Subject: Inspection quadcopter for our rental fleet

Hello,

We rent out survey equipment and need a long range industrial quadcopter with a stabilised zoom camera, for power lines, pipelines and roofs. We would take 500 a year. Our customers are not careful: they land hard, pack in a hurry and lose anything that comes loose.

It should carry 2.5 kg, camera included, and take off at no more than 7 kg. Our sensor boxes bolt to a flat face with four M3 screws, 70 x 50 mm apart. It must fly on the packs we own: 22.2 V, 16 Ah, 1.95 kg, 190 x 77 x 65 mm with an AS150U plug. Some have grown to 194 x 79. With a fifth of the charge left, we need 25 minutes with the camera alone and 15 minutes fully loaded. Control and video should hold at 5 km in open country.

The camera has to look straight down, 20 degrees above the horizon, and 130 degrees to either side. Standing on level ground, it must stay 50 mm clear in any position.

It works in rain (IP44), from -20 to 45 °C, and in a steady wind of 10 m/s. A flat landing at 1.5 m/s must leave nothing bent.

With the propellers off it goes into our existing cases, 600 x 600 x 380 mm inside, with nothing else taken off. Batteries are changed outdoors in gloves, without tools. Our workshop must be able to replace propellers and landing gear with ordinary keys.

We aim to pay no more than 6,000 dollars each, with the camera and without the battery.

Regards,
Fleet purchasing

## Design

**What 7 kg asks of four rotors**

At 7 kg the weight is 68.7 N, or 17.2 N a rotor. With a sensor box aboard, the balance point lies about 6 mm behind the rotors' centre, so the rear pair carries 17.6 N each. Wind and control need a reserve. I size each rotor for 32 N, which is 128 N in all, or 1.86 times the weight.

The other load cases are:
- 2.5 kg at 3 g on the payload face or the camera mount: 74 N.
- A landing of 7 kg at 1.5 m/s: 7.9 J.

**The largest propeller the case allows**

Large, slow propellers save current. With 16 inch propellers and rotors 480 mm apart, neighbouring tips pass at 74 mm and the pods measure 559 mm across.
- Eighteen inch propellers would pass at 23 mm. Restoring the gap makes the aircraft 610 mm wide, and the case is 600.
- Fourteen inch propellers need about 14 % more power. Loaded flight then drops to under 16 minutes, with nothing left for an aged pack.

Each propeller needs about 0.38 N m at 4,780 rpm to lift 17.6 N, and 0.70 N m at 6,500 rpm for 32 N. A 5208 outrunner gives 0.4 N m rated and 0.75 peak, so direct drive suffices.

In loaded hover the shafts take 4 x 0.38 x 501 = 762 W. At about 80 % efficiency that is 43 A from the pack. With the camera alone it is about 26 A.

Folding arms would pack smaller. The rigid frame already fits, so four hinges would only add play and parts to break.

**A long hull and arms from its corners**

The pack lies lengthwise, so the hull is 136 mm wide and 280 long. Diagonal arms would meet its flanks 243 mm from the rotors and run into the battery. At 31 degrees to the cross axis they reach the hull's corners after about 200 mm, and their tubes end beyond the pack.

The price aim settles the shells. Hand-laid carbon would be lighter, but each shell would take hours of labour. At 500 a year a mould pays, so both shells are PPS-GF40 with a 1 mm wall. So thin a wall cannot fill from one point. The melt enters at both ends of every arm, through eight gates a shell.

**Keeping the arms out of the rotors' frequency**

The rotors turn at 80 Hz in loaded hover and 108 Hz at most. A moulded arm alone, with 0.3 kg at its end and a rigid root, would swing at about 90 Hz, right in that range.

So a carbon tube, 28 outside and 25 inside, runs through each arm. Its bending stiffness is about ten times the skin's. A ring of 3.42 mm aluminium plate in the seam grips all four tubes, and ribs and knees tie it to the belly.

I estimate the lowest arm mode at 117 Hz, only 8 % above top speed. The hull's twist, at about 44 Hz, is crossed on every run-up. The propellers are therefore balanced, and both figures need testing. With the camera alone the two blades pass at 134 Hz, almost on the arms' upper sideways mode of about 132, so the tubes need retuning unless a sum shows the response to be small.

In frost the skin shrinks more than the carbon. A bonded bed 16 mm long near each pod takes that pull.

**Cooling air in, rain out**

The motors need air, so the pods are open. Each turning bell draws air through a mesh, past a potted speed controller and through windows in the motor's seat. Slots drain the pod. A grommet in the tube's end keeps the hull dry, and the tube carries the leads.

The hatch closes on soft foam, pressed from 3 mm to 2 at its screws. These stand 229 mm apart, so a rib across the dome holds the flanks down between them.

**Legs that give**

Rigid legs that stopped the aircraft in 5 mm would see over 3,000 N. I use two sprung bows of 7075 strip, 3.42 mm thick. With the rotors still carrying the weight, each leg takes 1.97 J, which bends it about 35 mm at 114 N. The moment is 114 x 124.5 = 14.2 N m. On a section of 37 mm³ that gives about 385 MPa, and some 420 once the feet have spread and the lever has grown, against a yield near 500. Ordinary 6061 would stay bent.

Each bow rocks between rubber pads on two shoulder screws, so it cannot pry on the shell. Milled brackets clamp bought carbon skids to the legs.

**A camera that hangs free and cannot wind up its wires**

Three direct-drive motors of 0.04 N m turn the camera. The ball's balance error is about 2 N mm, so the motors mostly fight wind and friction. For pan, even 0.35 kg sitting 10 mm off the axis, with the aircraft leaning 25 degrees, asks only 0.015 N m.

Slip rings would allow endless turning, but nobody asked for it. The wires twist in the hollow shafts instead, and mechanical stops protect them. Four silicone balls isolate the gimbal. It plugs into a block on the belly and is held by two screws.

The links are milled in halves that enclose their wires. Two identical halves make the yoke, and one turned cover serves three places. Both choices serve the price.

The payload face lies behind the camera, so that a sensor box and the gimbal balance each other.

**Power and radio**

The pack feeds one board, which supplies the four arms and three converters. A switch on the tail cuts every load before the hatch is opened. The main path has no fuse, because a blown fuse would drop the aircraft. It relies on the pack's own protection, which the brief doesn't mention, so a chafed lead could start a fire. Before release a fuse must go into the plus lead near the battery's socket, rated to hold at full thrust and to blow only in a dead short, which would bring the aircraft down anyway. The lead bends about 20 mm behind the socket, so room for the fuse must still be found. The model doesn't have the fuse yet.

The pack would shadow a single antenna, so one dipole stands in the nose and one on the tail.

**Order of building and service**

1. Bond the tubes and the ring into the lower shell, then bond on the upper shell with its motor seats.
2. Fit motors from above and controllers from below.
3. Swing the electronics deck in through the hatch opening, then fit the battery floor.
4. Add the landing gear, the gimbal and finally the propellers.

Padded tabs hold a pack of either size. The hatch has captive thumb screws and a cord, and it fits only one way round. A propeller comes off with two screws, and so does a bow once its feet are undone. The propellers' screws and clamp discs come loose at every packing, and must still be made captive.

**Check against the brief**

- Take-off mass: missed. The budget is 4.95 kg with camera, or 4.5 bare. Adding up the pieces gives about 4.7 bare, so 7.2 kg with full payload. At 7.0 kg it carries 2.3 kg. Moulded shells and aluminium plates are the cause. Taking 0.2 kg out of them means carbon laminate, hours of labour a shell and, as carbon screens radio, the nose dipole moved outside, so I ask the buyer: will 2.3 kg of payload do, or may the price rise? The model still has the moulded shells and the nose dipole inside.
- Lift reserve: 1.86 at 7 kg. Loaded hover uses 95 % of the motors' rated torque, which is the tightest point of the drive. The windings' heat at 45 °C must be worked out, as it may ask for a larger motor.
- Flight time: about 29 minutes with camera at the budgeted 4.95 kg and 28 at the 5.1 that the pieces add up to; 18 at 7.0 kg and 17 at 7.2, by calculation from 12.8 Ah. Met with a sound, warm pack, to be confirmed in flight; at -20 °C it gives less, which must be measured.
- Wind of 10 m/s and the 5 km link: to be tested.
- Camera: 90 degrees down, 30 up and 150 to each side. Met. The view is not free all round: a front leg crosses the picture at about 70 degrees of pan, and looking sideways a skid lies about 35 degrees below the horizon. I ask the buyer whether turning the aircraft will do; if not, the legs must fold in flight.
- Ground clearance: about 65 mm with the drum rolled to its stop and the legs loaded. Met.
- Landing at 1.5 m/s: met by calculation while the rotors still carry the weight. By the same sum the bows may yield from about 1.7 m/s. With the rotors cut at touchdown the stress comes to about 490 MPa, over the 470 or so guaranteed for this alloy. That case is missed: it needs wider bows, and is then to be tested.
- Case: 559 x 559 x 338 mm without propellers. Met.
- Packs and payload screws: met, including packs of 194 x 79, as the tabs stand 198 x 80.4 mm apart and the inserts 70 x 50.
- IP44 and -20 to 45 °C: to be tested.
- Battery change without tools and repair with ordinary keys: met. The thumb screws are only 11 mm across and 3.5 high, so the change in gloves is to be tested.
- Price: not costed, so quotes must settle it. Moulded shells, laser-cut plates, repeated gimbal parts and bought motors serve it.
- Volume of 500 a year: about two a working day, which the moulds reach easily. How many bonding jigs that takes is still to be worked out.

design.py (build123d, millimetres) builds the pieces and their assembly, and ends with product, the parts list, where each made piece names the folder of its shop programs. Its other words: bodies: what moves as one, the first standing still; joins: how the copies of a body hold; joints: a tree, each at 0 in the pose drawn; stops: copies that meet at the end of a range; cables: drawn only; order: each copy with the way it comes from, and how far; show: about six seconds of the product at work; yearly: how many are made in a year; spec: the ratings, loads, sizes and flows of such a product; drives: what moves each axis; tools: tool points with their payload; balances: it walks, flies, swims or balances. Part 1 of 4:

FILE: design.py
"""Industrial quadcopter with a three-axis ball camera. The nose points to -y, the aircraft's left to +x."""
import functools
from math import asin, cos, degrees, radians, sin, sqrt, tan

from build123d import *


# ---------------------------------------------------------------- shell
# The shells are PPS, which is stiff and which damp air doesn't soften. The arm frame ties the four spars together, so that the skin is not the arms' spring:
# they flap at about 120 Hz and swing sideways at 117 to 132, and the hull twists at 44. The rotors turn at 67 to 80 Hz in hover, and at 108 at most.
ROTOR = 240                         # each rotor axis from the centre, along x and y
BELLY, SEAM, TOP = 207, 269, 307    # heights; the arms' axes lie in the seam
WALL, DRAFT = 2, 1
SHELL_WALL, ROOT_PLIES, RIM_WALL, RIM_FROM = 1, 6, 2.4, 90       # the wall thickens to 2.5 at the arms' roots, whose inner blend is so much tighter, and over nose and tail
HULL = [                            # height, half width, half length, corner radius
    (169, 46, 123, 16), (189, 50, 127, 18), (209, 55, 131, 20), (229, 60, 135, 22), (249, 65, 138, 24), (269, 68, 140, 26),
    (289, 65, 138, 26), (309, 58, 134, 26), (329, 48, 128, 24), (349, 36, 121, 22)]
ARM_ANGLE, ARM_LENGTH, ARM_TIP_R, ARM_ROOT_R = 31, 245, 14.5, 19.5
ROOT_BLEND, POD_BLEND, SHOULDER_R, CHINE_R = 56, 4, 7, 4
POD_R, POD_BOTTOM, POD_TOP, POD_TAPER, POD_FOOT_R, POD_HEAD_R = 39.5, 250, 316, 2.5, 5, 6
LAP_HEIGHT, LAP_LIP, GLUE_GAP, LAP_TAPER = 1.5, 0.5, 0.1, 0.05   # the bonded lap joint, which closes the skin; spars and frame carry the arms
RIB, GUSSET_T, RIB_REACH, POD_SADDLE, POD_GUSSET, SADDLES, BULKHEADS = 0.8, 1.6, 45, 29, 42, (100, 165), (200, 227)     # round each spar, from the rotor's axis
SPAR_D, SPAR_BORE, SPAR_FROM, SPAR_TO, SPAR_GAP = 28, 25, 28, 230, 0.1           # the spar is also the leads' conduit
BED, BED_L = 48, 16                 # where it leaves the pod the spar is bonded all round in a bed, which takes the skin's pull in frost
ARM_LEADS = {"minus": (2, -1, 3.4), "plus": (-2, -1, 3.4), "signal": (0, 3, 1.8)}  # across the arm, above its axis, diameter
LEAD_EXITS, LEAD_DROP = {"minus": 2, "plus": -2, "signal": 5.2}, 6               # side by side they leave the spar under the frame
FRAME_T, FRAME_GAP, FRAME_JAW = 3.42, 0.45, 180
FRAME_CORNERS, FRAME_FLANK = (225, 216.5), (0.5, 42)             # its rim follows the skin: the arm's corner with nose and flank, and the flank's bow
FRAME_OPENING = [(0, -101), (42, -101), (61, -70), (63, 0)]      # passes the battery's floor
FRAME_WINDOWS = [[(19, -109), (37, -109), (25, -129), (19, -129)], [(60.5, -82), (65.5, -114), (49, -104)]]
GROMMET, GROMMET_Y, GROMMET_LIP, GROMMET_LIP_T, WINDOW_R = (30, 16), 119, 2, 1.5, 2      # leads pass the frame in nose and tail
WELL_R, WELL_OPENING_R, MOTOR_Z = 30.2, 25, 298                  # the motor stands in a well, on its seat
SEAT_R, SEAT_FLAT, SEAT_T, SEAT_PIN_D, SEAT_PINS, SEAT_HUB, SEAT_SPOKE = 32, 28.2, 2.28, 3, [(-19.8, -19.8), (-19.8, 19.8)], (26, 38), 9
COVER_D, COVER_T, COVER_RECESS, COVER_BORE, COVER_COLLAR = 45, 1.5, 2.3, 41, 10
COVER_FINGERS, FINGER_W, FINGER_T, COVER_BARB, PRY_W = 6, 7, 1.2, 0.5, 6         # sprung fingers and a notch to prise
MESH_D, MESH_T, INLET_D, INLET_BAR, DRAIN_W = 43, 0.4, 36, 2, 3
LAMP_D, LAMP_HOLE_D, LAMP_AT, LAMP_LEAN, LAMP_DEPTH = 8, 8.1, (60.2, 121, 298.7), 46, 7      # on the rear left shoulder; it shows that the motors are armed
M3_INSERT, M5_INSERT = (4, 5), (6, 8)                            # outside diameter, length
M3_BOSS_D, M5_BOSS_D, M5_BOSS_H, COLLAR_WALL, SEAT_PIN_H = 8, 10.5, 12, 1.2, 2     # the belly's insert holes are blind
# Each shell's thin wall is filled through eight hot-runner valve nozzles, one at each end of each arm: at its root, and on the arm's side of its pod.
GATE_W, GATE_T, GATE_LAND, NOZZLE_D, NOZZLE_BACK = 8, 0.8, 1, 1.8, 10  # tab gates in the rims of the motor openings, cover bores and hatch opening, routed off
HATCH_GATE_ALONG = 10               # the upper shell's root gates lie in the opening's four cut corners, so far from the flanks
BELLY_GATES, BELLY_GATE_D = (84, 214), 2         # the lower shell's four root nozzles stand on the belly, where the bows' lobes hide their marks

# ---------------------------------------------------------------- hatch
HATCH_W, HATCH_L, HATCH_R, HATCH_RECESS, HATCH_GAP, HATCH_WALL = 92.6, 246, 18, 3.5, 0.3, 1.2
OPENING_W, OPENING_L, OPENING_CUTS, OPENING_R = 84, 236, (24, 21.5), 8           # the front and rear corners differ, so the hatch fits one way only
HATCH_SCREWS, THUMB_D, THUMB_H, THUMB_WAIST, THUMB_THREAD, INSERT_SUNK = (71, 229), 11, 3.5, 2.1, 4, 5
RETAINER_BORE, RETAINER_CORD = 2, 1                 # an O-ring on each thumb screw's waist keeps it in the hatch
GASKET_W, GASKET_T, GASKET_FITTED = 3, 3, 2          # very soft closed-cell EPDM foam, ASTM D1056 2A0, which the hatch can squeeze between its screws
RIB_ARCH = (76, 6, 18)                               # width, height and slope of the arch by which the hatch's rib clears the battery's handle
DOME_W, DOME_ENDS, DOME_CORNER_R, DOME_H, DOME_SLOPE, DOME_RAMP, DOME_R = 82, (-110, 114), 32, 14, 25, 44, 4       # over the battery's plug; its front is a ramp
GRIP_W, GRIP_T, GRIP_H, SPIGOT_T, SPIGOT_H, SPIGOT_FLANK_H, SPIGOT_END = 50, 1.6, 4.8, 1.2, 7, 1.5, 102
HATCH_Z = TOP - HATCH_RECESS + GASKET_FITTED
PUCK_Y, PUCK_D, PUCK_H = -28, 40, 7.5                # between the battery's front strap and its handle
TETHER_X, TETHER_HOLE_D, TETHER_DROP = -14, 2, 4

# ---------------------------------------------------------------- on belly, nose and tail
PAYLOAD_SCREWS, PAYLOAD_Y = (70, 50), 36             # four M3 inserts in a clear face behind the gimbal's sweep; a payload there and the gimbal balance each other
PANEL_D, PANEL_HOLE_D, BOOT = 12, 12.2, (7, 5)       # M12 panel parts; a boot covers each one's solder lugs
PANEL_GASKET, PANEL_FITTED, PANEL_SAG = (15, 1), 0.8, 0.1        # the gaskets also take up the tail's bow
GIMBAL_SOCKET_AT = (10, -97)                         # ahead of the deck, where its back has room
PAYLOAD_FLANGE_H, PAYLOAD_SOCKET_H, PAYLOAD_PLUG_H = 2, 14, 11
TAIL_Z, TAIL_PITCH = 227, 20                         # payload socket, arming button and power switch in a row, 110 under the blades and between their discs
BUTTON_D, BUTTON_HOLE_D, BUTTON_DEPTH, SWITCH_DEPTH = 8, 8.1, 12, 17
VENT_AT, VENT_D, VENT_HOLE_D = (0, 103), 20, 12      # the barometer's static port, which also lets the hull breathe
NOSE_AERIAL, NOSE_AERIAL_Z, NOSE_AERIAL_BOW, AERIAL_FEED = (8, 40, 0.4), 238, 400, 2         # two upright dipoles, one for each half of the horizon
TAIL_AERIAL_Z, AERIAL_D, AERIAL_L, AERIAL_STANDOFF, AERIAL_STUD, AERIAL_HOLE_D = 250, 7, 75, 14, (6, 7), 6.2
COMPASS, COMPASS_AT = (20, 12, 5), (0, -118)         # in the nose, far from the battery's leads
BELLY_RIBS, KNEES, KNEE_X = (-75, -49, 0, 11, 61, 91), (-91, 0, 91), (45, 61)                # ribs from wall to wall; knees from the belly up to the arm frame
BILGE = BELLY + SHELL_WALL

# ---------------------------------------------------------------- inside the hull
PLATE_T, DECK_T = 1.52, 1.21
DECK_Z, DECK_W, DECK_L, DECK_TAIL, DECK_R, CUTOUT_R = 214.5, 82, 194, 105, 8, 5
DECK_CUTOUTS, FLOOR_CUTOUTS = [(-103, 40, 30), (-62, 30, 40), (0, 56, 34), (70, 40, 56)], [(-81, 48, 16), (0, 53, 74), (81, 48, 16)]     # y, width, length
STANDOFF_D = 4.2
POST_X, POST_YS, POST_H = 35, (-91, 0, 91), 18
DECK_TOP = DECK_Z + DECK_T
FLOOR_Z = DECK_TOP + POST_H
BATTERY, PAD_W, PAD_L, PAD_T = (77, 190, 65), 64, 20, 3
BATTERY_Z = FLOOR_Z + PLATE_T + PAD_T
STRAP_Y, STRAP_W, STRAP_T, HANDLE_W, HANDLE_T, HANDLE_RISE = 58, 20, 1.2, 15, 1, 5
END_PAD, SIDE_PAD, SIDE_PLAY = (24, 12, 4), (12, 9, 1), 0.7     # they give way to a pack of 194 x 79
END_TAB, SIDE_TAB, SIDE_TAB_Y, TAB_R = (44, 21), (14, 17), 78, 3                 # width and height
END_TAB_FACE, SIDE_TAB_FACE = BATTERY[1] / 2 + END_PAD[2], BATTERY[0] / 2 + SIDE_PLAY + SIDE_PAD[2]
PILOT, MOUNT_W, MOUNT_T, MOUNT_SPOTS = (47, 68, 17), 12, 3, (32, 52)
RADIO, RADIO_AT = (35, 50, 16), (-23.5, -62)
RECEIVER, RECEIVER_AT = (30.5, 40, 15), (23, -62)
UNIT_SCREWS = 34
BOARD_W, BOARD_L, BOARD_T, BOARD_Y, BOARD_CUT, BOARD_POST = 60, 78, 1.6, 78, 12, 6
BOARD_HOLES, BOARD_HOLE_D = [(x, y) for x in (-25, 25) for y in (-34, 22)], 3.2
BOARD_Z = DECK_Z + BOARD_POST
ARM_SOCKET_X, ARM_SOCKET_YS = 22, {-1: -20, 1: 0}               # the pins of the front and rear arms' sockets, on the board
XT30_PITCH, XT30_HOLE_D, XT30_LUGS, XT30_LUG_D = 5, 1.9, [(5, -5.5), (5, 5.5)], 1
XT30_PINS, XT30_W, XT30_H, XT30_SHOULDER, XT30_END = [(0, -XT30_PITCH / 2), (0, XT30_PITCH / 2)], 9.9, 5.2, 8.1, 17.5
ARM_SOCKETS = [Location((side * ARM_SOCKET_X, y, 0), (0, 0, 90 - 90 * side)) for side in (1, -1) for y in ARM_SOCKET_YS.values()]
BOARD_SOCKETS, BOARD_SOCKET_H = {"radio": (-17.9, -34), "backup": (-9.6, -34), "pilot": (1.2, -34), "gimbal": (14, -34), "switch": (25.5, 12.5)}, 4.3
AS150, AS150_PITCH, AS150_SOCKET_L, AS150_PLUG_L, AS150_NOSE = (28, 13), 15, 20, 18, 8
AS150_PINS = [(AS150_PITCH / 2, 0), (-AS150_PITCH / 2, 0)]     # plus and minus
INLET_Y, INLET_HOLE_D, MAIN_LEAD_D, MAIN_BEND = 33, 4.2, 5.2, 16                # two 10 AWG leads are soldered into the board, and end in the battery's socket
AS150_X, AS150_Y, AS150_Z, PACK_LEAD_XS = -14, STRAP_Y - 4, BATTERY_Z + BATTERY[2] + STRAP_T + AS150[1] / 2, (12.5, 18.5)      # the mated pair lies on the rear strap
ESC, ESC_POSTS, ESC_POST_H, ESC_FIN_X, ESC_PHASES = (12, 36, 25), 28, 8, 13, (-6, 0, 6)
PHASE_D, PHASE_X, PHASE_DOWN_X, PHASE_UP_X = 3, -19, -16.5, 2.5    # at the winding, in the loop, and at the controller's sockets

# ---------------------------------------------------------------- rotors
MOTOR_D, MOTOR_H, MOTOR_PCD, MOTOR_HUB_H, PROP_SCREWS = 58, 28, 25, 6, 12    # 5208 outrunner: 4 x M3 on 25, propeller 2 x M3 on 12
STATOR_Z, STATOR_H, STATOR_R, TEETH, MAGNETS = 10, 8, 26, 24, 22
MOTOR_BEARINGS = (2.5, 16)
HUB_D, HUB_T, HUB_BORE, CLAMP_D, MOTOR_PILOT_D, PROP_HOLE_D = 21, 4.5, 4.1, 20, 4, 3.2
PROP_Z = MOTOR_Z + MOTOR_H + MOTOR_HUB_H
BLADE = [                           # radius, chord, sweep, height of the chord's middle, pitch angle, thickness
    (0, 23, 0, 1.1, 0, 4.3), (6, 23, 0, 1.1, 0, 4.3), (12, 24, 0, 1.2, 1, 4.4), (18, 26.5, 0, 2, 6, 4.6), (25, 30, 0, 3.5, 13.5, 4.5),
    (33, 34, 0, 5.1, 19.5, 4.3), (43, 39, 0.2, 6.2, 22, 4), (57, 42, 0.5, 6.8, 21.5, 3.7), (80, 41, 1, 7, 18, 3.3), (115, 36, 1.5, 6.8, 13.5, 2.8),
    (150, 29, 2, 6.4, 10.5, 2.3), (175, 22.5, 2.8, 6.4, 9.2, 1.9), (189, 17, 4, 6.9, 8.4, 1.6), (198, 11.5, 6, 7.8, 8, 1.3), (203, 5, 8, 8.6, 8, 1.1)]
BLADE_EDGE = 0.8                    # the edges keep a land
BLADE_CAMBER, CAMBER_FROM, CAMBER_FULL = 0.015, 12, 42       # the sections' arch as a share of the chord, and the radii over which it grows
ROTORS = {                          # side, end, hand (1 turns anticlockwise from above), angle of the blades
    "front left": (1, -1, -1, 39), "front right": (-1, -1, 1, -8), "rear right": (-1, 1, -1, 24), "rear left": (1, 1, 1, -54)}

# ---------------------------------------------------------------- landing gear
BOW_Y, BOW_W, BOW_T, BOW_SCREWS = 116, 15, 3.42, 70
BOW_WIDE, BOW_TAPER_END, BOW_LOBE_D, BOW_LOBE_R, BOW_HOLE_D = 19, 93, 26, 6, 6.6          # wider under the belly, where it is bent most
BOW_SHOULDER, BOW_HEAD, BOW_THREAD = (6, 8), (10, 4.5), 9.5      # ISO 7379 shoulder screw: each bow rocks between two rubber pads on it, and can't pry on the belly
BOW_PAD_D, BOW_PAD_T, BOW_GAP = 12, 3, (BOW_SHOULDER[1] - BOW_T) / 2
BOW_FLAT, KNEE_R, KNEE_ANGLE, KNEE_RUN, ARCH_R, LEG_LEAN = 48, 20, 20, 4, 123, 12.5       # along the strip's middle
SKID_D, SKID_WALL, SKID_L = 12.7, 0.9, 386
FOOT_W, FOOT_RING_D, FOOT_H, FOOT_OUT, FOOT_IN, FOOT_SLIT, LEG_END = 11.5, 16.4, 39.5, 4.2, 6, 2.4, 16.5
FOOT_CLAMP, FOOT_SCREWS, FOOT_SLOT_R = 11.5, (23.5, 35), 1.2
FOOT_BORE = SKID_D - 0.08                     # the ring is sprung over the skid, so it grips the thinnest tube before its cheeks seat on the leg
LEG_PAD_T, LEG_PAD_W, LEG_PAD_TOP = 1.2, 13, 46
LEG_ANGLE = 90 - LEG_LEAN
ARCH_END_X = BOW_FLAT + KNEE_R * sin(radians(KNEE_ANGLE)) + KNEE_RUN * cos(radians(KNEE_ANGLE)) + ARCH_R * (sin(radians(LEG_ANGLE)) - sin(radians(KNEE_ANGLE)))
ARCH_DROP = KNEE_R * (1 - cos(radians(KNEE_ANGLE))) + KNEE_RUN * sin(radians(KNEE_ANGLE)) + ARCH_R * (cos(radians(KNEE_ANGLE)) - cos(radians(LEG_ANGLE)))
BOW_Z, SKID_Z = BELLY - BOW_GAP - BOW_T / 2, FOOT_RING_D / 2
LEG_RUN = (BOW_Z - ARCH_DROP - SKID_Z) / cos(radians(LEG_LEAN))      # from the arch to the skid's axis
SKID_X = ARCH_END_X + LEG_RUN * sin(radians(LEG_LEAN))

# ---------------------------------------------------------------- gimbal
PAN_Y, BALL_Y, BALL_Z, TILT = -62, -69, 121, 24
BLOCK_W, BLOCK_H, BLOCK_R, BLOCK_BORE, BLOCK_SCREWS, BLOCK_WELL = 36, 8.5, 5, 24, 26, (6.4, 2.5)
MOUNT_D, MOUNT_H, MOUNT_BORE, MOUNT_SCREWS = BLOCK_BORE - 0.1, 7.5, 14, 13.4                      # the spigot that the gimbal hangs by
GIMBAL_LEADS = {"supply": (0, 1.8), "control": (2, 1.2), "video": (-2, 1.2)}                     # place across the bundle and diameter
DAMPERS, DAMPER_D, DAMPER_GAP, DAMPER_NECK, DAMPER_EAR = 66, 15.5, 14.5, 8, 14
TIES = [(19, -19), (-19, 19)]                       # safety cords between the plates
UPPER_PLATE_Z = BELLY - BLOCK_H - PLATE_T
LOWER_PLATE_Z = UPPER_PLATE_Z - DAMPER_GAP - PLATE_T
DRUM_D, DRUM_BORE, DRUM_END, DRUM_GAP = 33, 29.4, 2, 0.8
FLANGE_D, FLANGE_T, FLANGE_PCD = 44, 3, 39
AXIS_MOTOR_D, AXIS_MOTOR_H, PAN_MOTOR_H, AXIS_ROTOR_H, AXIS_BORE, AXIS_SCREWS = 28, 13, 18, 9, 5, (8, 14)
LINK_W, LINK_T, LINK_END, LINK_FOOT, LINK_WAY = 14, 5, 11, 14.8, 2.6    # pan arm and yoke
PAN_FACE, ROLL_FACE, TILT_FACE = 52, 43, 35                            # each motor's output face from the ball's centre
LOOM_WINDOW, LOOM_WINDOW_W, LOOM_SOCKET, LOOM_NOSE = (-1.5, 4.4), 9.4, (11, 1.3), (7, 3, 1)      # the looms are plugged in through the links' ends
ARM_BEND_R, ARM_WAY_DEPTH, ARM_SCREW = 30, 2.1, (52, 18.7)
YOKE_R, YOKE_WAY_DEPTH, YOKE_SCREW = 40, 1.3, (40.5, 19)
DOWEL_D, DOWEL_L, DOWEL_ALONG, DOWEL_PRESS, DOWEL_PLAY, PILOT_IN = 2, 10, -3.7, 0.01, 0.02, 3
PAN_PIN_L, TILT_PIN_L, TILT_PIN_R, TILT_LUG = 16, 12, 11.75, (3.5, 3, 3.5)                       # the stops, 5 degrees past the controller's ranges
PAN_STOP, ROLL_STOP, TILT_STOPS = round(180 - degrees(asin((LINK_W + DOWEL_D) / FLANGE_PCD)), 1), 45, (-35, 95)
PAN_OFFSET = PAN_Y - BALL_Y
ROLL_BACK, TILT_BACK = ROLL_FACE + AXIS_MOTOR_H, TILT_FACE + AXIS_MOTOR_H
DRUM_L = AXIS_MOTOR_H + LINK_T + DRUM_END - DRUM_GAP
PAN_TOP, PAN_SKIRT = BALL_Z + PAN_FACE + PAN_MOTOR_H, BALL_Z + PAN_FACE + DRUM_GAP
BALL_R, COLLAR_D, BEZEL_D, BEZEL_Y, BEZEL_TAPER, WINDOW_D, WINDOW_T, WINDOW_DEPTH = 36, 35.5, 39, 37, 14, 28, 1.5, 3
BALL_SCREWS, BALL_SCREW_Y, COLLAR_END, COLLAR_GAP = (20, 50), -9, 1.6, 0.3
CRADLE_H, CRADLE_EAR, CRADLE_NECK, CRADLE_BACK, CRADLE_T, CRADLE_R, CRADLE_SCREWS, CAMERA_SCREWS = 17, 7, 12.6, 26, 4, 32.3, 22, 9
CAMERA, LENS_D, LENS_L, CONTROL_SCREWS = (34, 34, 30), 24, 19, 18
IDLER_D, IDLER_T, IDLER_BORE, IDLER_SUNK, IDLER_FLOAT = 28, 5.5, 3.4, 2, 0.4
BEARING_685, BEARING_PRESS, LEAD_IN = (5, 11, 5), 0.01, 0.4
M2_CLEAR, M2_SINK, M25_CLEAR, M3_CLEAR = 2.4, 4.5, 2.9, 3.4
PORTS = {                           # sockets of the bought units, from the middle of each one's base: place, and the way they face
    "pilot": {"supply": ((1.2, 34, 13.5), (0, 1, 0)), "backup": ((-9.6, 34, 13.5), (0, 1, 0)), "payload": ((8, 34, 12.4), (0, 1, 0)), "button": ((20, 34, 10), (0, 1, 0)),
              "gimbal": ((4.5, -34, 12), (0, -1, 0)), "compass": ((-2.5, -34, 8), (0, -1, 0)),
              "radio": ((-23.5, -26, 3), (-1, 0, 0)), "receiver": ((23.5, -26, 3), (1, 0, 0)), "lamp": ((23.5, 22, 12), (1, 0, 0)),
              **{(side, end): ((side * 23.5, end * 12, 6), (side, 0, 0)) for side in (-1, 1) for end in (-1, 1)}},
    "radio": {"supply": ((-5, 25, 13), (0, 1, 0)), "pilot": ((-8.5, 25, 6), (0, 1, 0)), "tail": ((-14.5, 25, 13), (0, 1, 0)),
              "nose": ((0, -25, 10), (0, -1, 0)), "video": ((11, -25, 10), (0, -1, 0))},
    "receiver": {"pilot": ((9, 20, 6), (0, 1, 0)), "antenna": ((-4, -20, 10), (0, -1, 0))}}
UNITS = {"pilot": (0, 0, DECK_TOP + MOUNT_T), "radio": (*RADIO_AT, DECK_TOP), "receiver": (*RECEIVER_AT, DECK_TOP)}
SOCKET = 1.5

ON_BASE = (Align.CENTER, Align.CENTER, Align.MIN)
HANGING = (Align.CENTER, Align.CENTER, Align.MAX)


# ================================================================ sketches that several pieces use
def half_section(*points):
    """A turned outline of (radius, height) points."""
    with BuildSketch(Plane.XZ) as section:
        Polygon(*points, align=None)
    return section.sketch


def disc(plane, d, spots=((0, 0),)):
    with BuildSketch(plane) as sketch:
        with Locations(*spots):
            Circle(d / 2)
    return sketch.sketch


def corners(across, along, x=0, y=0):
    return [(x + i * across / 2, y + j * along / 2) for i in (-1, 1) for j in (-1, 1)]


def hatch_outline(plane, grown=0):
    with BuildSketch(plane) as sketch:
        RectangleRounded(HATCH_W + 2 * grown, HATCH_L + 2 * grown, HATCH_R + grown)
    return sketch.sketch


def opening_outline(plane, grown=0):
    """The octagonal hatch opening, which passes the battery with its plug."""
    with BuildSketch(plane) as sketch:
        Rectangle(OPENING_W, OPENING_L)
        for end, cut in zip((0, -1), OPENING_CUTS):
            chamfer(sketch.vertices().group_by(Axis.Y)[end], cut)
        fillet(sketch.vertices(), OPENING_R)
        if grown:
            offset(amount=grown)
    return sketch.sketch


# ================================================================ shell: its origin lies in the seam
def level(z):
    return Plane.XY.offset(z - SEAM)


def pod_place(side=1, end=-1, z=0):
    """On a rotor's axis, with x along the arm toward the hull."""
    return Location((side * ROTOR, end * ROTOR, z), (0, 0, 90 + side * (90 + end * ARM_ANGLE)))


def pod_level(z):
    return Plane(pod_place(z=z - SEAM))


def hull_section(z, w, l, r, wall):
    """A quarter of the hull's plan: a slightly bowed flank, a round corner and a flat nose."""
    w, l, r, z = w - wall, l - wall, r - wall, z - SEAM
    past = 12
    points = [(w - 0.04, past), (w, 0), (w - 0.5, -0.3 * l), (w - 2, -0.6 * l), (w - 4, r + 2 - l), (w - 4 - 0.32 * r, 1 + 0.3 * r - l), (w - 5 - r, 1.2 - l), (0, -l), (-past, 0.1 - l)]
    flank = Edge.make_spline([(x, y, z) for x, y in points], parameters=[-past, 0, 42, 84, 110, 130, 150, 184, 184 + past])
    return Face(Wire([flank, Edge.make_line(flank @ 1, (-past, past, z)), Edge.make_line((-past, past, z), flank @ 0)]))


def on_hull(x, z, end, wall=0):
    """A place on the nose (-1) or the tail (1), with z outward and y up; with a wall, on its inner face."""
    hull = Solid.make_loft([hull_section(*row, wall).outer_wire() for row in HULL])
    point, normal = min(hull.faces().sort_by(SortBy.AREA)[-1].find_intersection_points(Axis((abs(x), 0, z - SEAM), (0, -1, 0))), key=lambda hit: hit[0].Y)
    out = Vector(normal.X * ((x > 0) - (x < 0)), -end * normal.Y, normal.Z)
    return Location(Plane((x, -end * point.Y, z), x_dir=Vector(0, 0, 1).cross(out), z_dir=out))


def pod_body(wall):
    r, lean, low, high = POD_R - wall, tan(radians(POD_TAPER)), POD_BOTTOM + wall - SEAM, POD_TOP - wall - SEAM
    with BuildPart() as pod:
        with BuildSketch(Plane.XZ) as outline:
            Polygon((0, low), (r + lean * low, low), (r, 0), (r - lean * high, high), (0, high), align=None)
            fillet(outline.vertices().sort_by(Axis.X)[-1], 30 - wall)
            fillet(outline.vertices().group_by(Axis.Y)[0].sort_by(Axis.X)[-1], POD_FOOT_R - wall)
            fillet(outline.vertices().group_by(Axis.Y)[-1].sort_by(Axis.X)[-1], POD_HEAD_R - wall)
        revolve(axis=Axis.Z)
    return pod_place() * Rot(0, 0, 180) * pod.part


@functools.cache
def skin(wall):
    """The front left quarter of hull, arm and pod as one solid; with a wall, the room inside it."""
    pod, arm = pod_body(wall), pod_level(SEAM)
    with BuildPart() as quarter:
        loft([hull_section(*row, wall) for row in HULL])
        with Locations(Plane(arm.origin, x_dir=-arm.y_dir, z_dir=arm.x_dir)):
            Cone(ARM_TIP_R - wall, ARM_ROOT_R - wall, ARM_LENGTH, align=ON_BASE)
        fillet(quarter.edges(Select.NEW), ROOT_BLEND + wall - (ROOT_PLIES if wall else 0))
        for z, keep, radius in ((BELLY + wall, Keep.TOP, CHINE_R), (TOP - wall, Keep.BOTTOM, SHOULDER_R)):
            split(bisect_by=level(z), keep=keep)
            flat = quarter.faces().filter_by(Plane.XY).sort_by_distance(level(z).origin)[0]
            fillet(flat.edges().filter_by(GeomType.LINE, reverse=True), radius - wall)
        split(bisect_by=Plane.YZ)
        split(bisect_by=Plane.XZ)
        add(pod)
        fillet([e for e in quarter.edges().filter_by(GeomType.BSPLINE) if e.center().X > ROTOR - 2 * POD_R], POD_BLEND + wall)
    return quarter.part


def seam_outline(inset):
    """The quarter's plan in the seam, drawn in by so much from the skin."""
    plan = skin(0).split(Plane.XY, Keep.TOP).faces().filter_by(Plane.XY).sort_by(Axis.Z)[0]
    rim = [e for e in plan.edges() if e.center().X > 1 and e.center().Y < -1]
    here, lines = Vector(0, plan.vertices().group_by(Axis.X)[0].sort_by(Axis.Y)[0].Y), []
    start = here + Vector(0, inset)
    while rim:
        edge = min(rim, key=lambda e: min((e @ 0 - here).length, (e @ 1 - here).length))
        rim.remove(edge)
        way = 1 if (edge @ 0 - here).length < (edge @ 1 - here).length else -1
        steps = [k / 16 for k in range(17)][::way]
        points = [edge @ t + Vector(0, 0, way * inset).cross(edge % t) for t in steps[1:]]
        here = edge @ steps[-1]
        end = points[-1] if rim else Vector(here.X - inset, 0)
        lines.append(Edge.make_spline([Vector(p.X, p.Y) for p in (start, *points[:-1], end)]))
        start = Vector(end.X, end.Y)
    return Face(Wire([*lines, Edge.make_line(start, (0, 0)), Edge.make_line((0, 0), lines[0] @ 0)]))


def arm_ribs(way):
    """Above (1) or below (-1) the seam: the spar's saddles and bed, two bulkheads that stand on the arm frame, and gussets in the pod and at the arm's root."""
    arm = pod_level(SEAM)
    open_foot, frame_foot = (1, FRAME_T / 2 + GLUE_GAP) if way > 0 else (-2 * LAP_HEIGHT, FRAME_T / 2)
    def foot(z):
        return Plane(arm.origin + Vector(0, 0, way * z), x_dir=arm.x_dir, z_dir=(0, 0, way))
    with BuildPart() as ribs:
        for z, length, stations in ((open_foot, RIB, (POD_SADDLE, *SADDLES)), (open_foot, BED_L, (BED,)), (frame_foot, RIB, BULKHEADS)):
            with BuildSketch(foot(z)):
                with Locations([(s, 0) for s in stations]):
                    Rectangle(length, 2 * RIB_REACH)
            extrude(amount=SEAM - BELLY, taper=-DRAFT / 2)
        with BuildSketch(foot(SPAR_D / 2 - 1)):
            for start, end in ((POD_SADDLE, POD_GUSSET), (SADDLES[-1], BULKHEADS[-1])):
                with Locations((start, 0)):
                    Rectangle(end - start, GUSSET_T, align=(Align.MIN, Align.CENTER))
        extrude(amount=SEAM - BELLY, taper=-DRAFT / 2)
        with BuildSketch(Plane(arm.origin, x_dir=(0, 0, -way), z_dir=arm.x_dir)):
            with Locations((SPAR_D / 2, 0)):
                SlotCenterToCenter(SPAR_D, SPAR_D + 2 * SPAR_GAP)
        extrude(amount=ARM_LENGTH, mode=Mode.SUBTRACT)
    return ribs.part


def whole(front, rear):
    """A half shell from its two left quarters."""
    with BuildPart() as shell:
        add(front)
        mirror(rear, Plane.XZ)
        mirror(about=Plane.YZ)
    return shell.part


LAMP = Location(LAMP_AT, (0, LAMP_LEAN, 0))
PAYLOAD_SOCKET, SWITCH = [on_hull(side * TAIL_PITCH, TAIL_Z, 1) * Pos(0, 0, PANEL_FITTED - PANEL_SAG) for side in (-1, 1)]
BUTTON, TAIL_AERIAL = [on_hull(0, z, 1) * Pos(0, 0, PANEL_SAG) for z in (TAIL_Z, TAIL_AERIAL_Z)]
NOSE_AERIAL_AT = on_hull(0, NOSE_AERIAL_Z, -1, SHELL_WALL)
TAIL_HOLES = [(PAYLOAD_SOCKET, PANEL_HOLE_D), (BUTTON, BUTTON_HOLE_D), (SWITCH, PANEL_HOLE_D), (TAIL_AERIAL, AERIAL_HOLE_D)]


def upper_moulding():
    ledge, sill, screw = MOTOR_Z + SHELL_WALL, TOP - HATCH_RECESS, [(HATCH_SCREWS[0] / 2, -HATCH_SCREWS[1] / 2)]
    outside, inside, rebate, ribs = skin(0), skin(SHELL_WALL), seam_outline(LAP_LIP), arm_ribs(1)
    with BuildPart() as room:
        add(inside)
        split(bisect_by=Plane.XY.offset(1))
        extrude(hatch_outline(level(sill - SHELL_WALL), HATCH_GAP + SHELL_WALL), 10, taper=-3, mode=Mode.SUBTRACT)         # the hatch's tray
        with BuildSketch(level(TOP - RIM_WALL)):                                                               # the rim that ties the arms across
            with Locations((0, -RIM_FROM)):
                Rectangle(2 * HATCH_W, HATCH_W, align=(Align.CENTER, Align.MAX))
        extrude(amount=RIM_WALL, mode=Mode.SUBTRACT)
        extrude(disc(level(sill - 11), M3_BOSS_D, screw), 11, taper=-DRAFT, mode=Mode.SUBTRACT)                # insert boss
        extrude(disc(pod_level(MOTOR_Z), 2 * (WELL_R + SHELL_WALL)), 20, taper=-DRAFT, mode=Mode.SUBTRACT)     # motor well
        extrude(disc(pod_level(MOTOR_Z), SEAT_PIN_D, SEAT_PINS), -SEAT_PIN_H, taper=3, mode=Mode.SUBTRACT)
        add(ribs, mode=Mode.SUBTRACT)
    with BuildPart() as quarter:
        add(outside)
        split(bisect_by=Plane.XY)
        extrude(rebate, LAP_HEIGHT + GLUE_GAP, both=True, mode=Mode.SUBTRACT)
        add(room.part, mode=Mode.SUBTRACT)
        extrude(hatch_outline(level(sill), HATCH_GAP), 5, taper=-3, mode=Mode.SUBTRACT)
        extrude(disc(level(sill), M3_BOSS_D, screw), GASKET_FITTED, taper=3)                                   # the hatch stops on these pads
        extrude(disc(level(HATCH_Z - INSERT_SUNK), M3_INSERT[0], screw), INSERT_SUNK, taper=-2, mode=Mode.SUBTRACT)       # room for the thumb screw's thread
        extrude(disc(level(HATCH_Z - INSERT_SUNK), M3_INSERT[0], screw), -M3_INSERT[1] - 1, mode=Mode.SUBTRACT)
        extrude(disc(pod_level(ledge), 2 * WELL_R), 20, taper=-DRAFT, mode=Mode.SUBTRACT)
        extrude(disc(pod_level(MOTOR_Z), 2 * WELL_OPENING_R), SHELL_WALL, taper=-DRAFT, mode=Mode.SUBTRACT)
    closed = whole(quarter.part, quarter.part)
    with BuildPart() as shell:
        add(closed)
        extrude(opening_outline(level(sill - SHELL_WALL)), SHELL_WALL, taper=-DRAFT, mode=Mode.SUBTRACT)
    return shell.part


def make_upper_shell():
    moulding = upper_moulding()
    with BuildPart() as shell:
        add(moulding)
        extrude(disc(Plane(Pos(0, 0, -SEAM) * LAMP), LAMP_HOLE_D), LAMP_DEPTH, both=True, mode=Mode.SUBTRACT)
    return shell.part


POSTS = [(x, y) for x in (-POST_X, POST_X) for y in POST_YS]
BOW_HOLES, BLOCK_HOLES, PAYLOAD_HOLES = corners(BOW_SCREWS, 2 * BOW_Y), corners(BLOCK_SCREWS, BLOCK_SCREWS, y=PAN_Y), corners(*PAYLOAD_SCREWS, y=PAYLOAD_Y)


def belly_ribs(end):
    """Those of the front (-1) or rear (1) quarter. Each insert's boss stands on a rib.."""
    top, reach, shelf = DECK_Z - 0.5, 80, SEAM - FRAME_T / 2
    with BuildPart() as ribs:
        with BuildSketch(level(top)):
            with Locations((POST_X, 0)):
                Rectangle(RIB, 4 * reach)
            with Locations([(0, -end * y) for y in BELLY_RIBS if end * y >= 0]):
                Rectangle(2 * reach, RIB)
            with Locations([(POST_X, y) for y in (-BOW_Y, KNEES[0])]):
                Rectangle(reach, RIB, align=(Align.MIN, Align.CENTER))
        extrude(amount=BELLY - top, taper=-DRAFT / 2)
        with BuildPart():
            with BuildSketch(level(shelf)):
                with Locations([(0, y) for y in KNEES]):
                    Rectangle(2 * reach, RIB)
            extrude(amount=BELLY - shelf, taper=-DRAFT / 2)
            split(bisect_by=Plane((KNEE_X[0], 0, top - SEAM), z_dir=(shelf - top, 0, KNEE_X[0] - KNEE_X[1])))
    return ribs.part


def lower_quarter(end):
    outside, inside, ribs = skin(0), skin(SHELL_WALL), [arm_ribs(-1), belly_ribs(end)]
    tongue = [seam_outline(LAP_LIP + GLUE_GAP), Pos(0, 0, LAP_HEIGHT) * seam_outline(LAP_LIP + GLUE_GAP + LAP_TAPER)]
    collar, posts, bow = POD_BOTTOM + COVER_COLLAR, [(POST_X, y) for y in POST_YS], [(BOW_SCREWS / 2, -BOW_Y)]
    face = [(x, -end * y) for x, y in (BLOCK_HOLES if end < 0 else PAYLOAD_HOLES) if x > 0]                     # the gimbal's or the payload's inserts
    with BuildPart() as room:
        add(inside)
        split(bisect_by=Plane.XY, keep=Keep.BOTTOM)
        extrude(room.faces().filter_by(Plane.XY).sort_by(Axis.Z)[-1], LAP_HEIGHT + 1)
        extrude(disc(pod_level(POD_BOTTOM), COVER_D + 3 * SHELL_WALL), COVER_RECESS + COLLAR_WALL, taper=3, mode=Mode.SUBTRACT)      # the cover's seat and collar
        extrude(disc(pod_level(collar), COVER_BORE + 2 * COLLAR_WALL), -COVER_COLLAR, taper=-DRAFT, mode=Mode.SUBTRACT)
        add(ribs, mode=Mode.SUBTRACT)
        extrude(disc(level(DECK_Z), M3_BOSS_D, posts), BELLY - DECK_Z, taper=-DRAFT, mode=Mode.SUBTRACT)
        extrude(disc(level(BELLY + M5_BOSS_H), M5_BOSS_D, bow), -M5_BOSS_H, taper=-DRAFT, mode=Mode.SUBTRACT)
        extrude(disc(level(DECK_Z - 0.5), M3_BOSS_D, face), BELLY - DECK_Z, taper=-DRAFT, mode=Mode.SUBTRACT)
    with BuildPart() as quarter:
        add(outside)
        split(bisect_by=Plane.XY, keep=Keep.BOTTOM)
        loft(tongue, ruled=True)
        add(room.part, mode=Mode.SUBTRACT)
        extrude(disc(pod_level(POD_BOTTOM + COVER_RECESS), COVER_D + 0.4), -COVER_RECESS, taper=-3, mode=Mode.SUBTRACT)
        extrude(disc(pod_level(collar), COVER_BORE), -COVER_COLLAR, taper=DRAFT, mode=Mode.SUBTRACT)
        with BuildSketch(pod_level(POD_BOTTOM + COVER_RECESS)):                                                # drain slots through the collar
            Rectangle(DRAIN_W, COVER_D + 3 * SHELL_WALL + 2)
        extrude(amount=COVER_COLLAR, taper=-DRAFT, mode=Mode.SUBTRACT)
        extrude(disc(level(BELLY), M3_INSERT[0], face), M3_INSERT[1] + 0.6, mode=Mode.SUBTRACT)
        extrude(disc(level(DECK_Z), M3_INSERT[0], posts), -M3_INSERT[1] - 1, mode=Mode.SUBTRACT)
        extrude(disc(level(BELLY), M5_INSERT[0], bow), M5_INSERT[1] + 0.4, mode=Mode.SUBTRACT)
        extrude(disc(level(BELLY), M5_INSERT[0] - 0.3, bow), BOW_THREAD + 1, taper=DRAFT, mode=Mode.SUBTRACT)  # room for the screw's tip
    return quarter.part


def lower_moulding():
    closed = whole(lower_quarter(-1), lower_quarter(1))
    with BuildPart() as shell:
        add(closed)
        for d, spot in ((PANEL_HOLE_D, GIMBAL_SOCKET_AT), (VENT_HOLE_D, VENT_AT)):
            extrude(disc(level(BELLY), d, [spot]), SHELL_WALL, mode=Mode.SUBTRACT)
    return shell.part


def make_lower_shell():
    moulding = lower_moulding()
    with BuildPart() as shell:
        add(moulding)
        for place, d in TAIL_HOLES:
            extrude(disc(Plane(Pos(0, 0, -SEAM) * place), d), 3 * SHELL_WALL, both=True, mode=Mode.SUBTRACT)
    return shell.part


def make_arm_frame():
    """A ring in the seam. Its four jaws are bonded to the spars' ends, and its rim and faces to both shells.."""
    inset, (_, w, l, _) = SHELL_WALL + FRAME_GAP, next(row for row in HULL if row[0] == SEAM)
    def arm_flank(s, side):
        point = (pod_place() * Pos(s, side * (ARM_TIP_R + (ARM_ROOT_R - ARM_TIP_R) * s / ARM_LENGTH - inset))).position
        return point.X, point.Y
    nose, flank = arm_flank(FRAME_CORNERS[0], 1), arm_flank(FRAME_CORNERS[1], -1)
    with BuildSketch() as opening:
        Polygon((0, 0), *FRAME_OPENING, align=None)
        for spot in FRAME_OPENING[1:-1]:
            fillet(opening.vertices().sort_by_distance(spot)[0], CUTOUT_R)
    with BuildSketch() as windows:
        for spots in FRAME_WINDOWS:
            with BuildLine():
                FilletPolyline(*spots, radius=WINDOW_R, close=True)
            make_face()
        with Locations((0, -GROMMET_Y)):
            RectangleRounded(*GROMMET, WINDOW_R)
        with Locations(pod_place()):
            Rectangle(SPAR_TO + SPAR_GAP, SPAR_D + 2 * SPAR_GAP, align=(Align.MIN, Align.CENTER))
    with BuildPart() as frame:
        with BuildSketch() as plan:
            Polygon((0, 0), (0, inset - l), nose, arm_flank(FRAME_JAW, 1), arm_flank(FRAME_JAW, -1), flank, (w - inset - FRAME_FLANK[0], -FRAME_FLANK[1]), (w - inset, 0), align=None)
            for spot in (nose, flank):
                fillet(plan.vertices().sort_by_distance(spot)[0], ROOT_BLEND + SHELL_WALL - ROOT_PLIES)
            add([opening.sketch, windows.sketch], mode=Mode.SUBTRACT)
            mirror(about=Plane.YZ)
            mirror(about=Plane.XZ)
        extrude(amount=FRAME_T)
    return frame.part


# ================================================================ hatch and pod fittings
def dome(z, inset):
    """From a height up; drawn in, it is the room under the dome."""
    lean, (front, rear) = DOME_H * tan(radians(DOME_SLOPE)), DOME_ENDS
    with BuildPart() as body:
        for rise, side, ramp in ((0, inset, inset), (DOME_H, inset + lean, inset + DOME_RAMP)):
            with BuildSketch(Plane.XY.offset(z + rise)):
                with Locations((0, front + ramp)):
                    RectangleRounded(DOME_W - 2 * side, rear - side - front - ramp, DOME_CORNER_R - side, align=(Align.CENTER, Align.MIN))
        loft(ruled=True)
        fillet(body.edges().group_by(Axis.Z)[-1], DOME_R - inset)
    return body.part


TETHER_HOLE = Plane((TETHER_X, -OPENING_L / 2, -TETHER_DROP), z_dir=(0, 1, 0))


def hatch_moulding():
    outside, inside = dome(HATCH_WALL, 0), dome(0, HATCH_WALL * tan(radians(45 - DOME_SLOPE / 2)))
    with BuildPart() as rib:                                           # across the dome, it holds the flanks down on the gasket between the screws
        with BuildSketch():
            Rectangle(DOME_W, RIB)
        extrude(amount=DOME_H, taper=-DRAFT / 2)
        with BuildSketch(Plane.XZ):
            Trapezoid(*RIB_ARCH, align=(Align.CENTER, Align.MIN))
        extrude(amount=RIB, both=True, mode=Mode.SUBTRACT)
    with BuildPart() as hatch:
        extrude(hatch_outline(Plane.XY), HATCH_WALL, taper=3)
        add(outside)
        with BuildPart(mode=Mode.SUBTRACT):
            add(inside)
            add(rib.part, mode=Mode.SUBTRACT)
        with BuildPart():                                              # this spigot locates the hatch by its ends; along the flanks it stays above the battery
            extrude(opening_outline(Plane.XY, -HATCH_GAP), -SPIGOT_H, taper=DRAFT)
            extrude(opening_outline(Plane.XY, -HATCH_GAP - SPIGOT_T), -SPIGOT_H, taper=-DRAFT, mode=Mode.SUBTRACT)
            with BuildSketch(Plane.XY.offset(-SPIGOT_FLANK_H)):
                Rectangle(HATCH_W, 2 * SPIGOT_END)
            extrude(amount=-SPIGOT_H, taper=-20, mode=Mode.SUBTRACT)
        with BuildSketch(Plane.XY.offset(HATCH_WALL)):                 # finger lip
            with Locations((0, 0.5 + (GRIP_T - HATCH_L) / 2)):
                SlotOverall(GRIP_W, GRIP_T)
        extrude(amount=GRIP_H, taper=5)
        extrude(disc(Plane.XY, M3_CLEAR, corners(*HATCH_SCREWS)), HATCH_WALL, mode=Mode.SUBTRACT)
    return hatch.part


def make_hatch():
    moulding = hatch_moulding()
    with BuildPart() as hatch:
        add(moulding)
        extrude(disc(TETHER_HOLE, TETHER_HOLE_D), 2 * SPIGOT_T, mode=Mode.SUBTRACT)
    return hatch.part


def make_hatch_gasket():
    with BuildPart() as gasket:
        with BuildSketch():
            add(opening_outline(Plane.XY, HATCH_GAP + GASKET_W))
            add(opening_outline(Plane.XY, HATCH_GAP), mode=Mode.SUBTRACT)
        extrude(amount=GASKET_T)
    return gasket.part


MOTOR_HOLES, ESC_HOLES = corners(MOTOR_PCD / sqrt(2), MOTOR_PCD / sqrt(2)), [(0, -ESC_POSTS / 2), (0, ESC_POSTS / 2)]
PROP_HOLES = [(-PROP_SCREWS / 2, 0), (PROP_SCREWS / 2, 0)]


def make_motor_seat():
    """The turning bell draws air up through the pod's mesh, past the speed controller, and through these four windows into its windings."""
    with BuildSketch() as windows:
        Circle(WELL_OPENING_R)
        Rectangle(*SEAT_HUB, mode=Mode.SUBTRACT)
        for angle in (45, -45):
            Rectangle(2 * SEAT_R, SEAT_SPOKE, rotation=angle, mode=Mode.SUBTRACT)
        fillet(windows.vertices(), 1)
    with BuildPart() as seat:
        with BuildSketch():
            Circle(SEAT_R)
            split(bisect_by=Plane.YZ.offset(SEAT_FLAT), keep=Keep.BOTTOM)      # clears the spar's saddle
            add(windows.sketch, mode=Mode.SUBTRACT)
            for d, spots in ((M3_CLEAR, MOTOR_HOLES), (STANDOFF_D, ESC_HOLES), (SEAT_PIN_D + 0.3, SEAT_PINS)):
                with Locations(spots):
                    Circle(d / 2, mode=Mode.SUBTRACT)
        extrude(amount=SEAT_T)
    return seat.part


PLUG_R, BARB_R, BARB_Z = COVER_BORE / 2 - 0.25, COVER_BORE / 2 + COVER_BARB, COVER_COLLAR + COVER_BARB
COVER_RAMP = [(PLUG_R, COVER_RECESS), (PLUG_R, BARB_Z - BARB_R + PLUG_R), (BARB_R, BARB_Z)]

def make_pod_cover():
    """The frame of the pod's mesh. Its barbs lean 45 degrees, so a screwdriver under its rim lifts it out."""
    rim, mesh, r, inlet = COVER_D / 2, MESH_D / 2 + 0.1, PLUG_R, INLET_D / 2
    ring = half_section((inlet, MESH_T), (mesh, MESH_T), (mesh, 0), (rim, 0), (rim, COVER_T), (rim - 1, COVER_T), (rim - 1, COVER_RECESS), (inlet, COVER_RECESS))
    finger = half_section((r - FINGER_T, COVER_RECESS), *COVER_RAMP, (r - 0.2, BARB_Z + 2.5), (r - 1, BARB_Z + 2.5))
    with BuildPart() as cover:
        revolve(finger, Axis.Z)
        with BuildSketch(Plane.XY.offset(COVER_RECESS)):
            with PolarLocations(r, COVER_FINGERS):
                Rectangle(8, FINGER_W)
        extrude(amount=2 * COVER_COLLAR, taper=DRAFT, mode=Mode.INTERSECT)
        revolve(ring, Axis.Z)
        with Locations((0, 0, MESH_T)):                                # bars behind the mesh
            for angle in (45, -45):
                Box(INLET_D + 1, INLET_BAR, COVER_RECESS - MESH_T, rotation=(0, 0, angle), align=ON_BASE)
        with Locations((rim, 0)):
            Box(1, PRY_W, COVER_T / 2, align=ON_BASE, mode=Mode.SUBTRACT)
    return cover.part


# ================================================================ deck and battery floor
UNIT_HOLES = [(x, y + s * UNIT_SCREWS / 2) for x, y in (RADIO_AT, RECEIVER_AT) for s in (-1, 1)]
BOARD_POSTS = [(x, BOARD_Y + y) for x, y in BOARD_HOLES]


def make_deck():
    with BuildPart() as deck:
        with BuildSketch():
            RectangleRounded(DECK_W, DECK_L, DECK_R)
            RectangleRounded(BOARD_W, DECK_TAIL, CUTOUT_R, align=(Align.CENTER, Align.MIN))
            for y, w, l in DECK_CUTOUTS:
                with Locations((0, y)):
                    RectangleRounded(w, l, CUTOUT_R, mode=Mode.SUBTRACT)
            for d, spots in ((M3_CLEAR, POSTS + UNIT_HOLES), (STANDOFF_D, BOARD_POSTS)):
                with Locations(spots):
                    Circle(d / 2, mode=Mode.SUBTRACT)
        extrude(amount=DECK_T)
    return deck.part


END_TABS = [Rot(0, 0, 90 * end) for end in (-1, 1)]
SIDE_TABS = [Location((0, end * SIDE_TAB_Y, 0), (0, 0, 90 - 90 * side)) for side in (1, -1) for end in (-1, 1)]
TAB_FOOT, TETHER_TAB_H = 5, 15


def floor_outline():
    near, far = STRAP_Y - STRAP_W / 2 - 1.5, SIDE_TAB_Y + SIDE_TAB[0] / 2 + 2
    with BuildSketch() as outline:
        RectangleRounded(DECK_W, DECK_L, DECK_R)
        with Locations(corners(BATTERY[0] + 10, near + far)):          # the straps lie in these notches, and the side tabs rise from them
            RectangleRounded(10, far - near, 1, mode=Mode.SUBTRACT)
        for y, w, l in FLOOR_CUTOUTS:
            with Locations((0, y)):
                RectangleRounded(w, l, CUTOUT_R, mode=Mode.SUBTRACT)
        with Locations(POSTS):
            Circle(M3_CLEAR / 2, mode=Mode.SUBTRACT)
    return outline.sketch


def floor_tab(face, width, height):
    """Bent up at a radius of one thickness; its inner side lies at x = face."""
    t = PLATE_T
    with BuildPart() as tab:
        with BuildSketch(Plane.XZ) as section:
            Polygon((face - TAB_FOOT, 0), (face + t, 0), (face + t, height), (face, height), (face, t), (face - TAB_FOOT, t), align=None)
            fillet(section.vertices().sort_by_distance((face, t))[0], t)
            fillet(section.vertices().sort_by_distance((face + t, 0))[0], 2 * t)
        extrude(amount=width / 2, both=True)
        fillet(tab.edges().filter_by(Axis.X).group_by(Axis.Z)[-1], TAB_R)
    return tab.part


def make_battery_floor():
    """Its padded tabs locate the battery along and across; the straps only hold it down."""
    outline, end_tab, side_tab = floor_outline(), floor_tab(END_TAB_FACE, *END_TAB), floor_tab(SIDE_TAB_FACE, *SIDE_TAB)
    with BuildPart() as floor:
        extrude(outline, PLATE_T)
        for places, tab in ((END_TABS, end_tab), (SIDE_TABS, side_tab)):
            with Locations(places):
                add(tab)
        extrude(disc(Plane((TETHER_X, -END_TAB_FACE, TETHER_TAB_H), z_dir=(0, -1, 0)), TETHER_HOLE_D), PLATE_T, mode=Mode.SUBTRACT)
    return floor.part


def pad(w, l, t):
    with BuildPart() as piece:
        with BuildSketch():
            RectangleRounded(w, l, 2)
        extrude(amount=t)
    return piece.part


def make_battery_pad():
    return pad(PAD_W, PAD_L, PAD_T)


def make_end_pad():
    return pad(*END_PAD)


def make_side_pad():
    return pad(*SIDE_PAD)


def make_soft_mount():
    return pad(MOUNT_W, MOUNT_W, MOUNT_T)


def make_plug_pad():
    """Under the hatch; it holds the mated battery connector down."""
    return make_soft_mount()


def make_power_board():
    with BuildPart() as board:
        with BuildSketch() as outline:
            Rectangle(BOARD_W, BOARD_L)
            chamfer(outline.vertices().group_by(Axis.Y)[-1], BOARD_CUT)
            with Locations(BOARD_HOLES):
                Circle(BOARD_HOLE_D / 2, mode=Mode.SUBTRACT)
            with Locations((0, INLET_Y)), Locations(AS150_PINS):
                Circle(INLET_HOLE_D / 2, mode=Mode.SUBTRACT)
            for d, spots in ((XT30_HOLE_D, XT30_PINS), (XT30_LUG_D, XT30_LUGS)):
                with Locations(ARM_SOCKETS), Locations(spots):
                    Circle(d / 2, mode=Mode.SUBTRACT)
        extrude(amount=BOARD_T)
    return board.part


# ================================================================ propellers: bought, of carbon laminate, whose fibres run from tip to tip through the hub
def blade_section(r, chord, sweep, height, pitch, thick, way):
    """An aerofoil across x; the blade that points along +x (way 1) leads with its +y edge."""
    along, land = Vector(0, cos(radians(pitch)), way * sin(radians(pitch))), Vector(0, 0, BLADE_EDGE / 2)
    middle, hump, nose = Vector(way * r, -way * sweep, height), thick - BLADE_EDGE, way * min(pitch / 13, 1)
    arch = BLADE_CAMBER * chord * min(max((r - CAMBER_FROM) / (CAMBER_FULL - CAMBER_FROM), 0), 1)
    def side(share, rim):
        return [middle + along * (u * chord / 2) + rim + Vector(0, 0, (1 - u * u) * (arch + share * hump * (1 + 0.6 * nose * u))) for u in (-1, -0.6, 0, 0.6, 1)]
    back, belly = side(0.8, land), side(-0.15, -land)
    return Face(Wire([Edge.make_spline(back, parameters=[0, 2, 5, 8, 10]), Edge.make_line(back[-1], belly[-1]),
                      Edge.make_spline(belly[::-1], parameters=[0, 2, 5, 8, 10]), Edge.make_line(belly[0], back[0])]))


@functools.cache
def blades():
    return Solid.make_loft([blade_section(*row, way).outer_wire() for way, rows in ((-1, BLADE[:0:-1]), (1, BLADE)) for row in rows])


def make_propeller_ccw():
    both, waist = blades(), Plane.XY.offset(BLADE[0][3])
    with BuildPart() as propeller:
        add(both)
        extrude(disc(waist, HUB_D), HUB_T - BLADE[0][3], taper=3)
        extrude(disc(waist, HUB_D), -BLADE[0][3], taper=3)
        extrude(disc(Plane.XY, HUB_BORE), HUB_T, mode=Mode.SUBTRACT)
        extrude(disc(Plane.XY, PROP_HOLE_D, PROP_HOLES), HUB_T, mode=Mode.SUBTRACT)
    return propeller.part


def make_propeller_cw():
    other = make_propeller_ccw()
    with BuildPart() as propeller:
        mirror(other, Plane.XZ)
    return propeller.part


def make_clamp_disc():
    with BuildPart() as clamp:
        with BuildSketch():
            Circle(CLAMP_D / 2)
            Circle(MOTOR_PILOT_D / 2 + 0.1, mode=Mode.SUBTRACT)
            with Locations(PROP_HOLES):
                Circle(PROP_HOLE_D / 2, mode=Mode.SUBTRACT)
        extrude(amount=PLATE_T)
    return clamp.part


# ================================================================ landing gear
def foot_place(side, end, z=0):
    """On the skid's axis, with z up the leg and x outward."""
    return Pos(side * SKID_X, end * BOW_Y, SKID_Z - z) * Rot(0, 0, 90 - 90 * side) * Rot(0, -LEG_LEAN, 0)


def bow_plan(taper_end, half):
    """The strip from above, or in the flat: it narrows toward the legs, and has a lobe round each screw."""
    with BuildSketch() as plan:
        Polygon((0, 0), (half, 0), (half, BOW_W / 2), (taper_end, BOW_W / 2), (BOW_FLAT, BOW_WIDE / 2), (0, BOW_WIDE / 2), align=None)
        mirror(about=Plane.XZ)
        with Locations((BOW_SCREWS / 2, 0)):
            Circle(BOW_LOBE_D / 2)
        fillet(plan.vertices().filter_by_position(Axis.X, 1, BOW_FLAT - 1), BOW_LOBE_R)
        with Locations((BOW_SCREWS / 2, 0)):
            Circle(BOW_HOLE_D / 2, mode=Mode.SUBTRACT)
        mirror(about=Plane.YZ)
    return plan.sketch


def make_bow():
    plan = bow_plan(BOW_TAPER_END, SKID_X + BOW_W)
    with BuildPart() as bow:
        with BuildSketch(Plane.XZ):
            with BuildLine():
                line = Line((0, 0), (BOW_FLAT, 0))
                line = JernArc(line @ 1, line % 1, KNEE_R, -KNEE_ANGLE)
                line = PolarLine(line @ 1, KNEE_RUN, -KNEE_ANGLE)
                line = JernArc(line @ 1, line % 1, ARCH_R, KNEE_ANGLE - LEG_ANGLE)
                PolarLine(line @ 1, LEG_RUN - LEG_END, -LEG_ANGLE)
                offset(amount=BOW_T / 2, kind=Kind.INTERSECTION, mode=Mode.REPLACE)
            make_face()
            split(bisect_by=Plane.YZ)
        extrude(amount=BOW_LOBE_D, both=True)
        extrude(plan, BOW_Z, both=True, mode=Mode.INTERSECT)
        leg = Plane(foot_place(1, 0, BOW_Z))
        split(bisect_by=leg.offset(LEG_END))
        extrude(disc(Plane(leg.origin, x_dir=leg.z_dir, z_dir=leg.x_dir), M25_CLEAR, [(v, 0) for v in FOOT_SCREWS]), BOW_T, both=True, mode=Mode.SUBTRACT)
        mirror(about=Plane.YZ)
    return bow.part


def foot_blank():
    """A split ring round the skid, whose two cheeks take the leg and its pad; x is outward, y up the leg."""
    with BuildSketch() as outline:
        Circle(FOOT_RING_D / 2)
        with Locations((-FOOT_IN, 0)):
            Rectangle(FOOT_IN + FOOT_OUT, FOOT_H, align=Align.MIN)
        fillet(outline.vertices().filter_by_position(Axis.Y, 1, FOOT_RING_D), 3.3)
        fillet(outline.vertices().group_by(Axis.Y)[-1], 0.8)
    return outline.sketch


def lead_in(plane, d):
    """The chamfer at the mouth of a bore that goes down from a plane."""
    with BuildPart() as cone:
        with Locations(plane):
            Cone(d / 2 - LEAD_IN, d / 2 + LEAD_IN, 2 * LEAD_IN, align=HANGING)
    return cone.part


def make_foot_bracket():
    heights, mouths = [(v, 0) for v in (FOOT_CLAMP, *FOOT_SCREWS)], [lead_in(side.offset(FOOT_W / 2), FOOT_BORE) for side in (Plane.XY, -Plane.XY)]
    with BuildPart() as bracket:
        with BuildSketch():
            add(foot_blank())
            Circle(FOOT_BORE / 2, mode=Mode.SUBTRACT)
            Rectangle(FOOT_SLIT, FOOT_H, align=(Align.CENTER, Align.MIN), mode=Mode.SUBTRACT)
            with Locations((-BOW_T / 2 - LEG_PAD_T, LEG_END - FOOT_SLOT_R)):
                RectangleRounded(BOW_T + LEG_PAD_T, FOOT_H, FOOT_SLOT_R, align=Align.MIN, mode=Mode.SUBTRACT)
        extrude(amount=FOOT_W / 2, both=True)
        add(mouths, mode=Mode.SUBTRACT)
        extrude(disc(Plane.YZ, M25_CLEAR, heights), FOOT_OUT, mode=Mode.SUBTRACT)
        extrude(disc(Plane.YZ, 2.5, heights), -FOOT_IN, mode=Mode.SUBTRACT)        # tapped M2.5
    return bracket.part


def make_leg_pad():
    with BuildPart() as piece:
        with BuildSketch():
            with Locations((LEG_END, 0)):
                RectangleRounded(LEG_PAD_TOP - LEG_END, LEG_PAD_W, 1, align=(Align.MIN, Align.CENTER))
            with Locations([(v, 0) for v in FOOT_SCREWS]):
                Circle(1.5, mode=Mode.SUBTRACT)
        extrude(amount=LEG_PAD_T)
    return piece.part


def tube(d, bore, length, align=ON_BASE):
    with BuildPart() as piece:
        Cylinder(d / 2, length, align=align)
        Cylinder(bore / 2, length, align=align, mode=Mode.SUBTRACT)
    return piece.part


def make_bow_pad():
    return tube(BOW_PAD_D, BOW_SHOULDER[0], BOW_PAD_T)


def make_skid():
    return tube(SKID_D, SKID_D - 2 * SKID_WALL, SKID_L, Align.CENTER)


# ================================================================ gimbal
AXIS_HOLES = corners(*AXIS_SCREWS)
FLANGE_HOLES, PAN_PIN = corners(FLANGE_PCD / sqrt(2), FLANGE_PCD / sqrt(2)), (0, -FLANGE_PCD / 2)
MOUNT_HOLES, DOWEL_TIGHT, DOWEL_FREE = corners(MOUNT_SCREWS, MOUNT_SCREWS), DOWEL_D - DOWEL_PRESS, DOWEL_D + DOWEL_PLAY


def sunk_holes(plane, spots, depth):
    """Countersunk M2 clearance holes that go down from a plane."""
    r = M2_SINK / 2
    with BuildPart() as hole:
        revolve(half_section((0, 0), (r, 0), (M2_CLEAR / 2, M2_CLEAR / 2 - r), (M2_CLEAR / 2, -depth), (0, -depth)), Axis.Z)
    return [plane * Pos(x, y) * hole.part for x, y in spots]
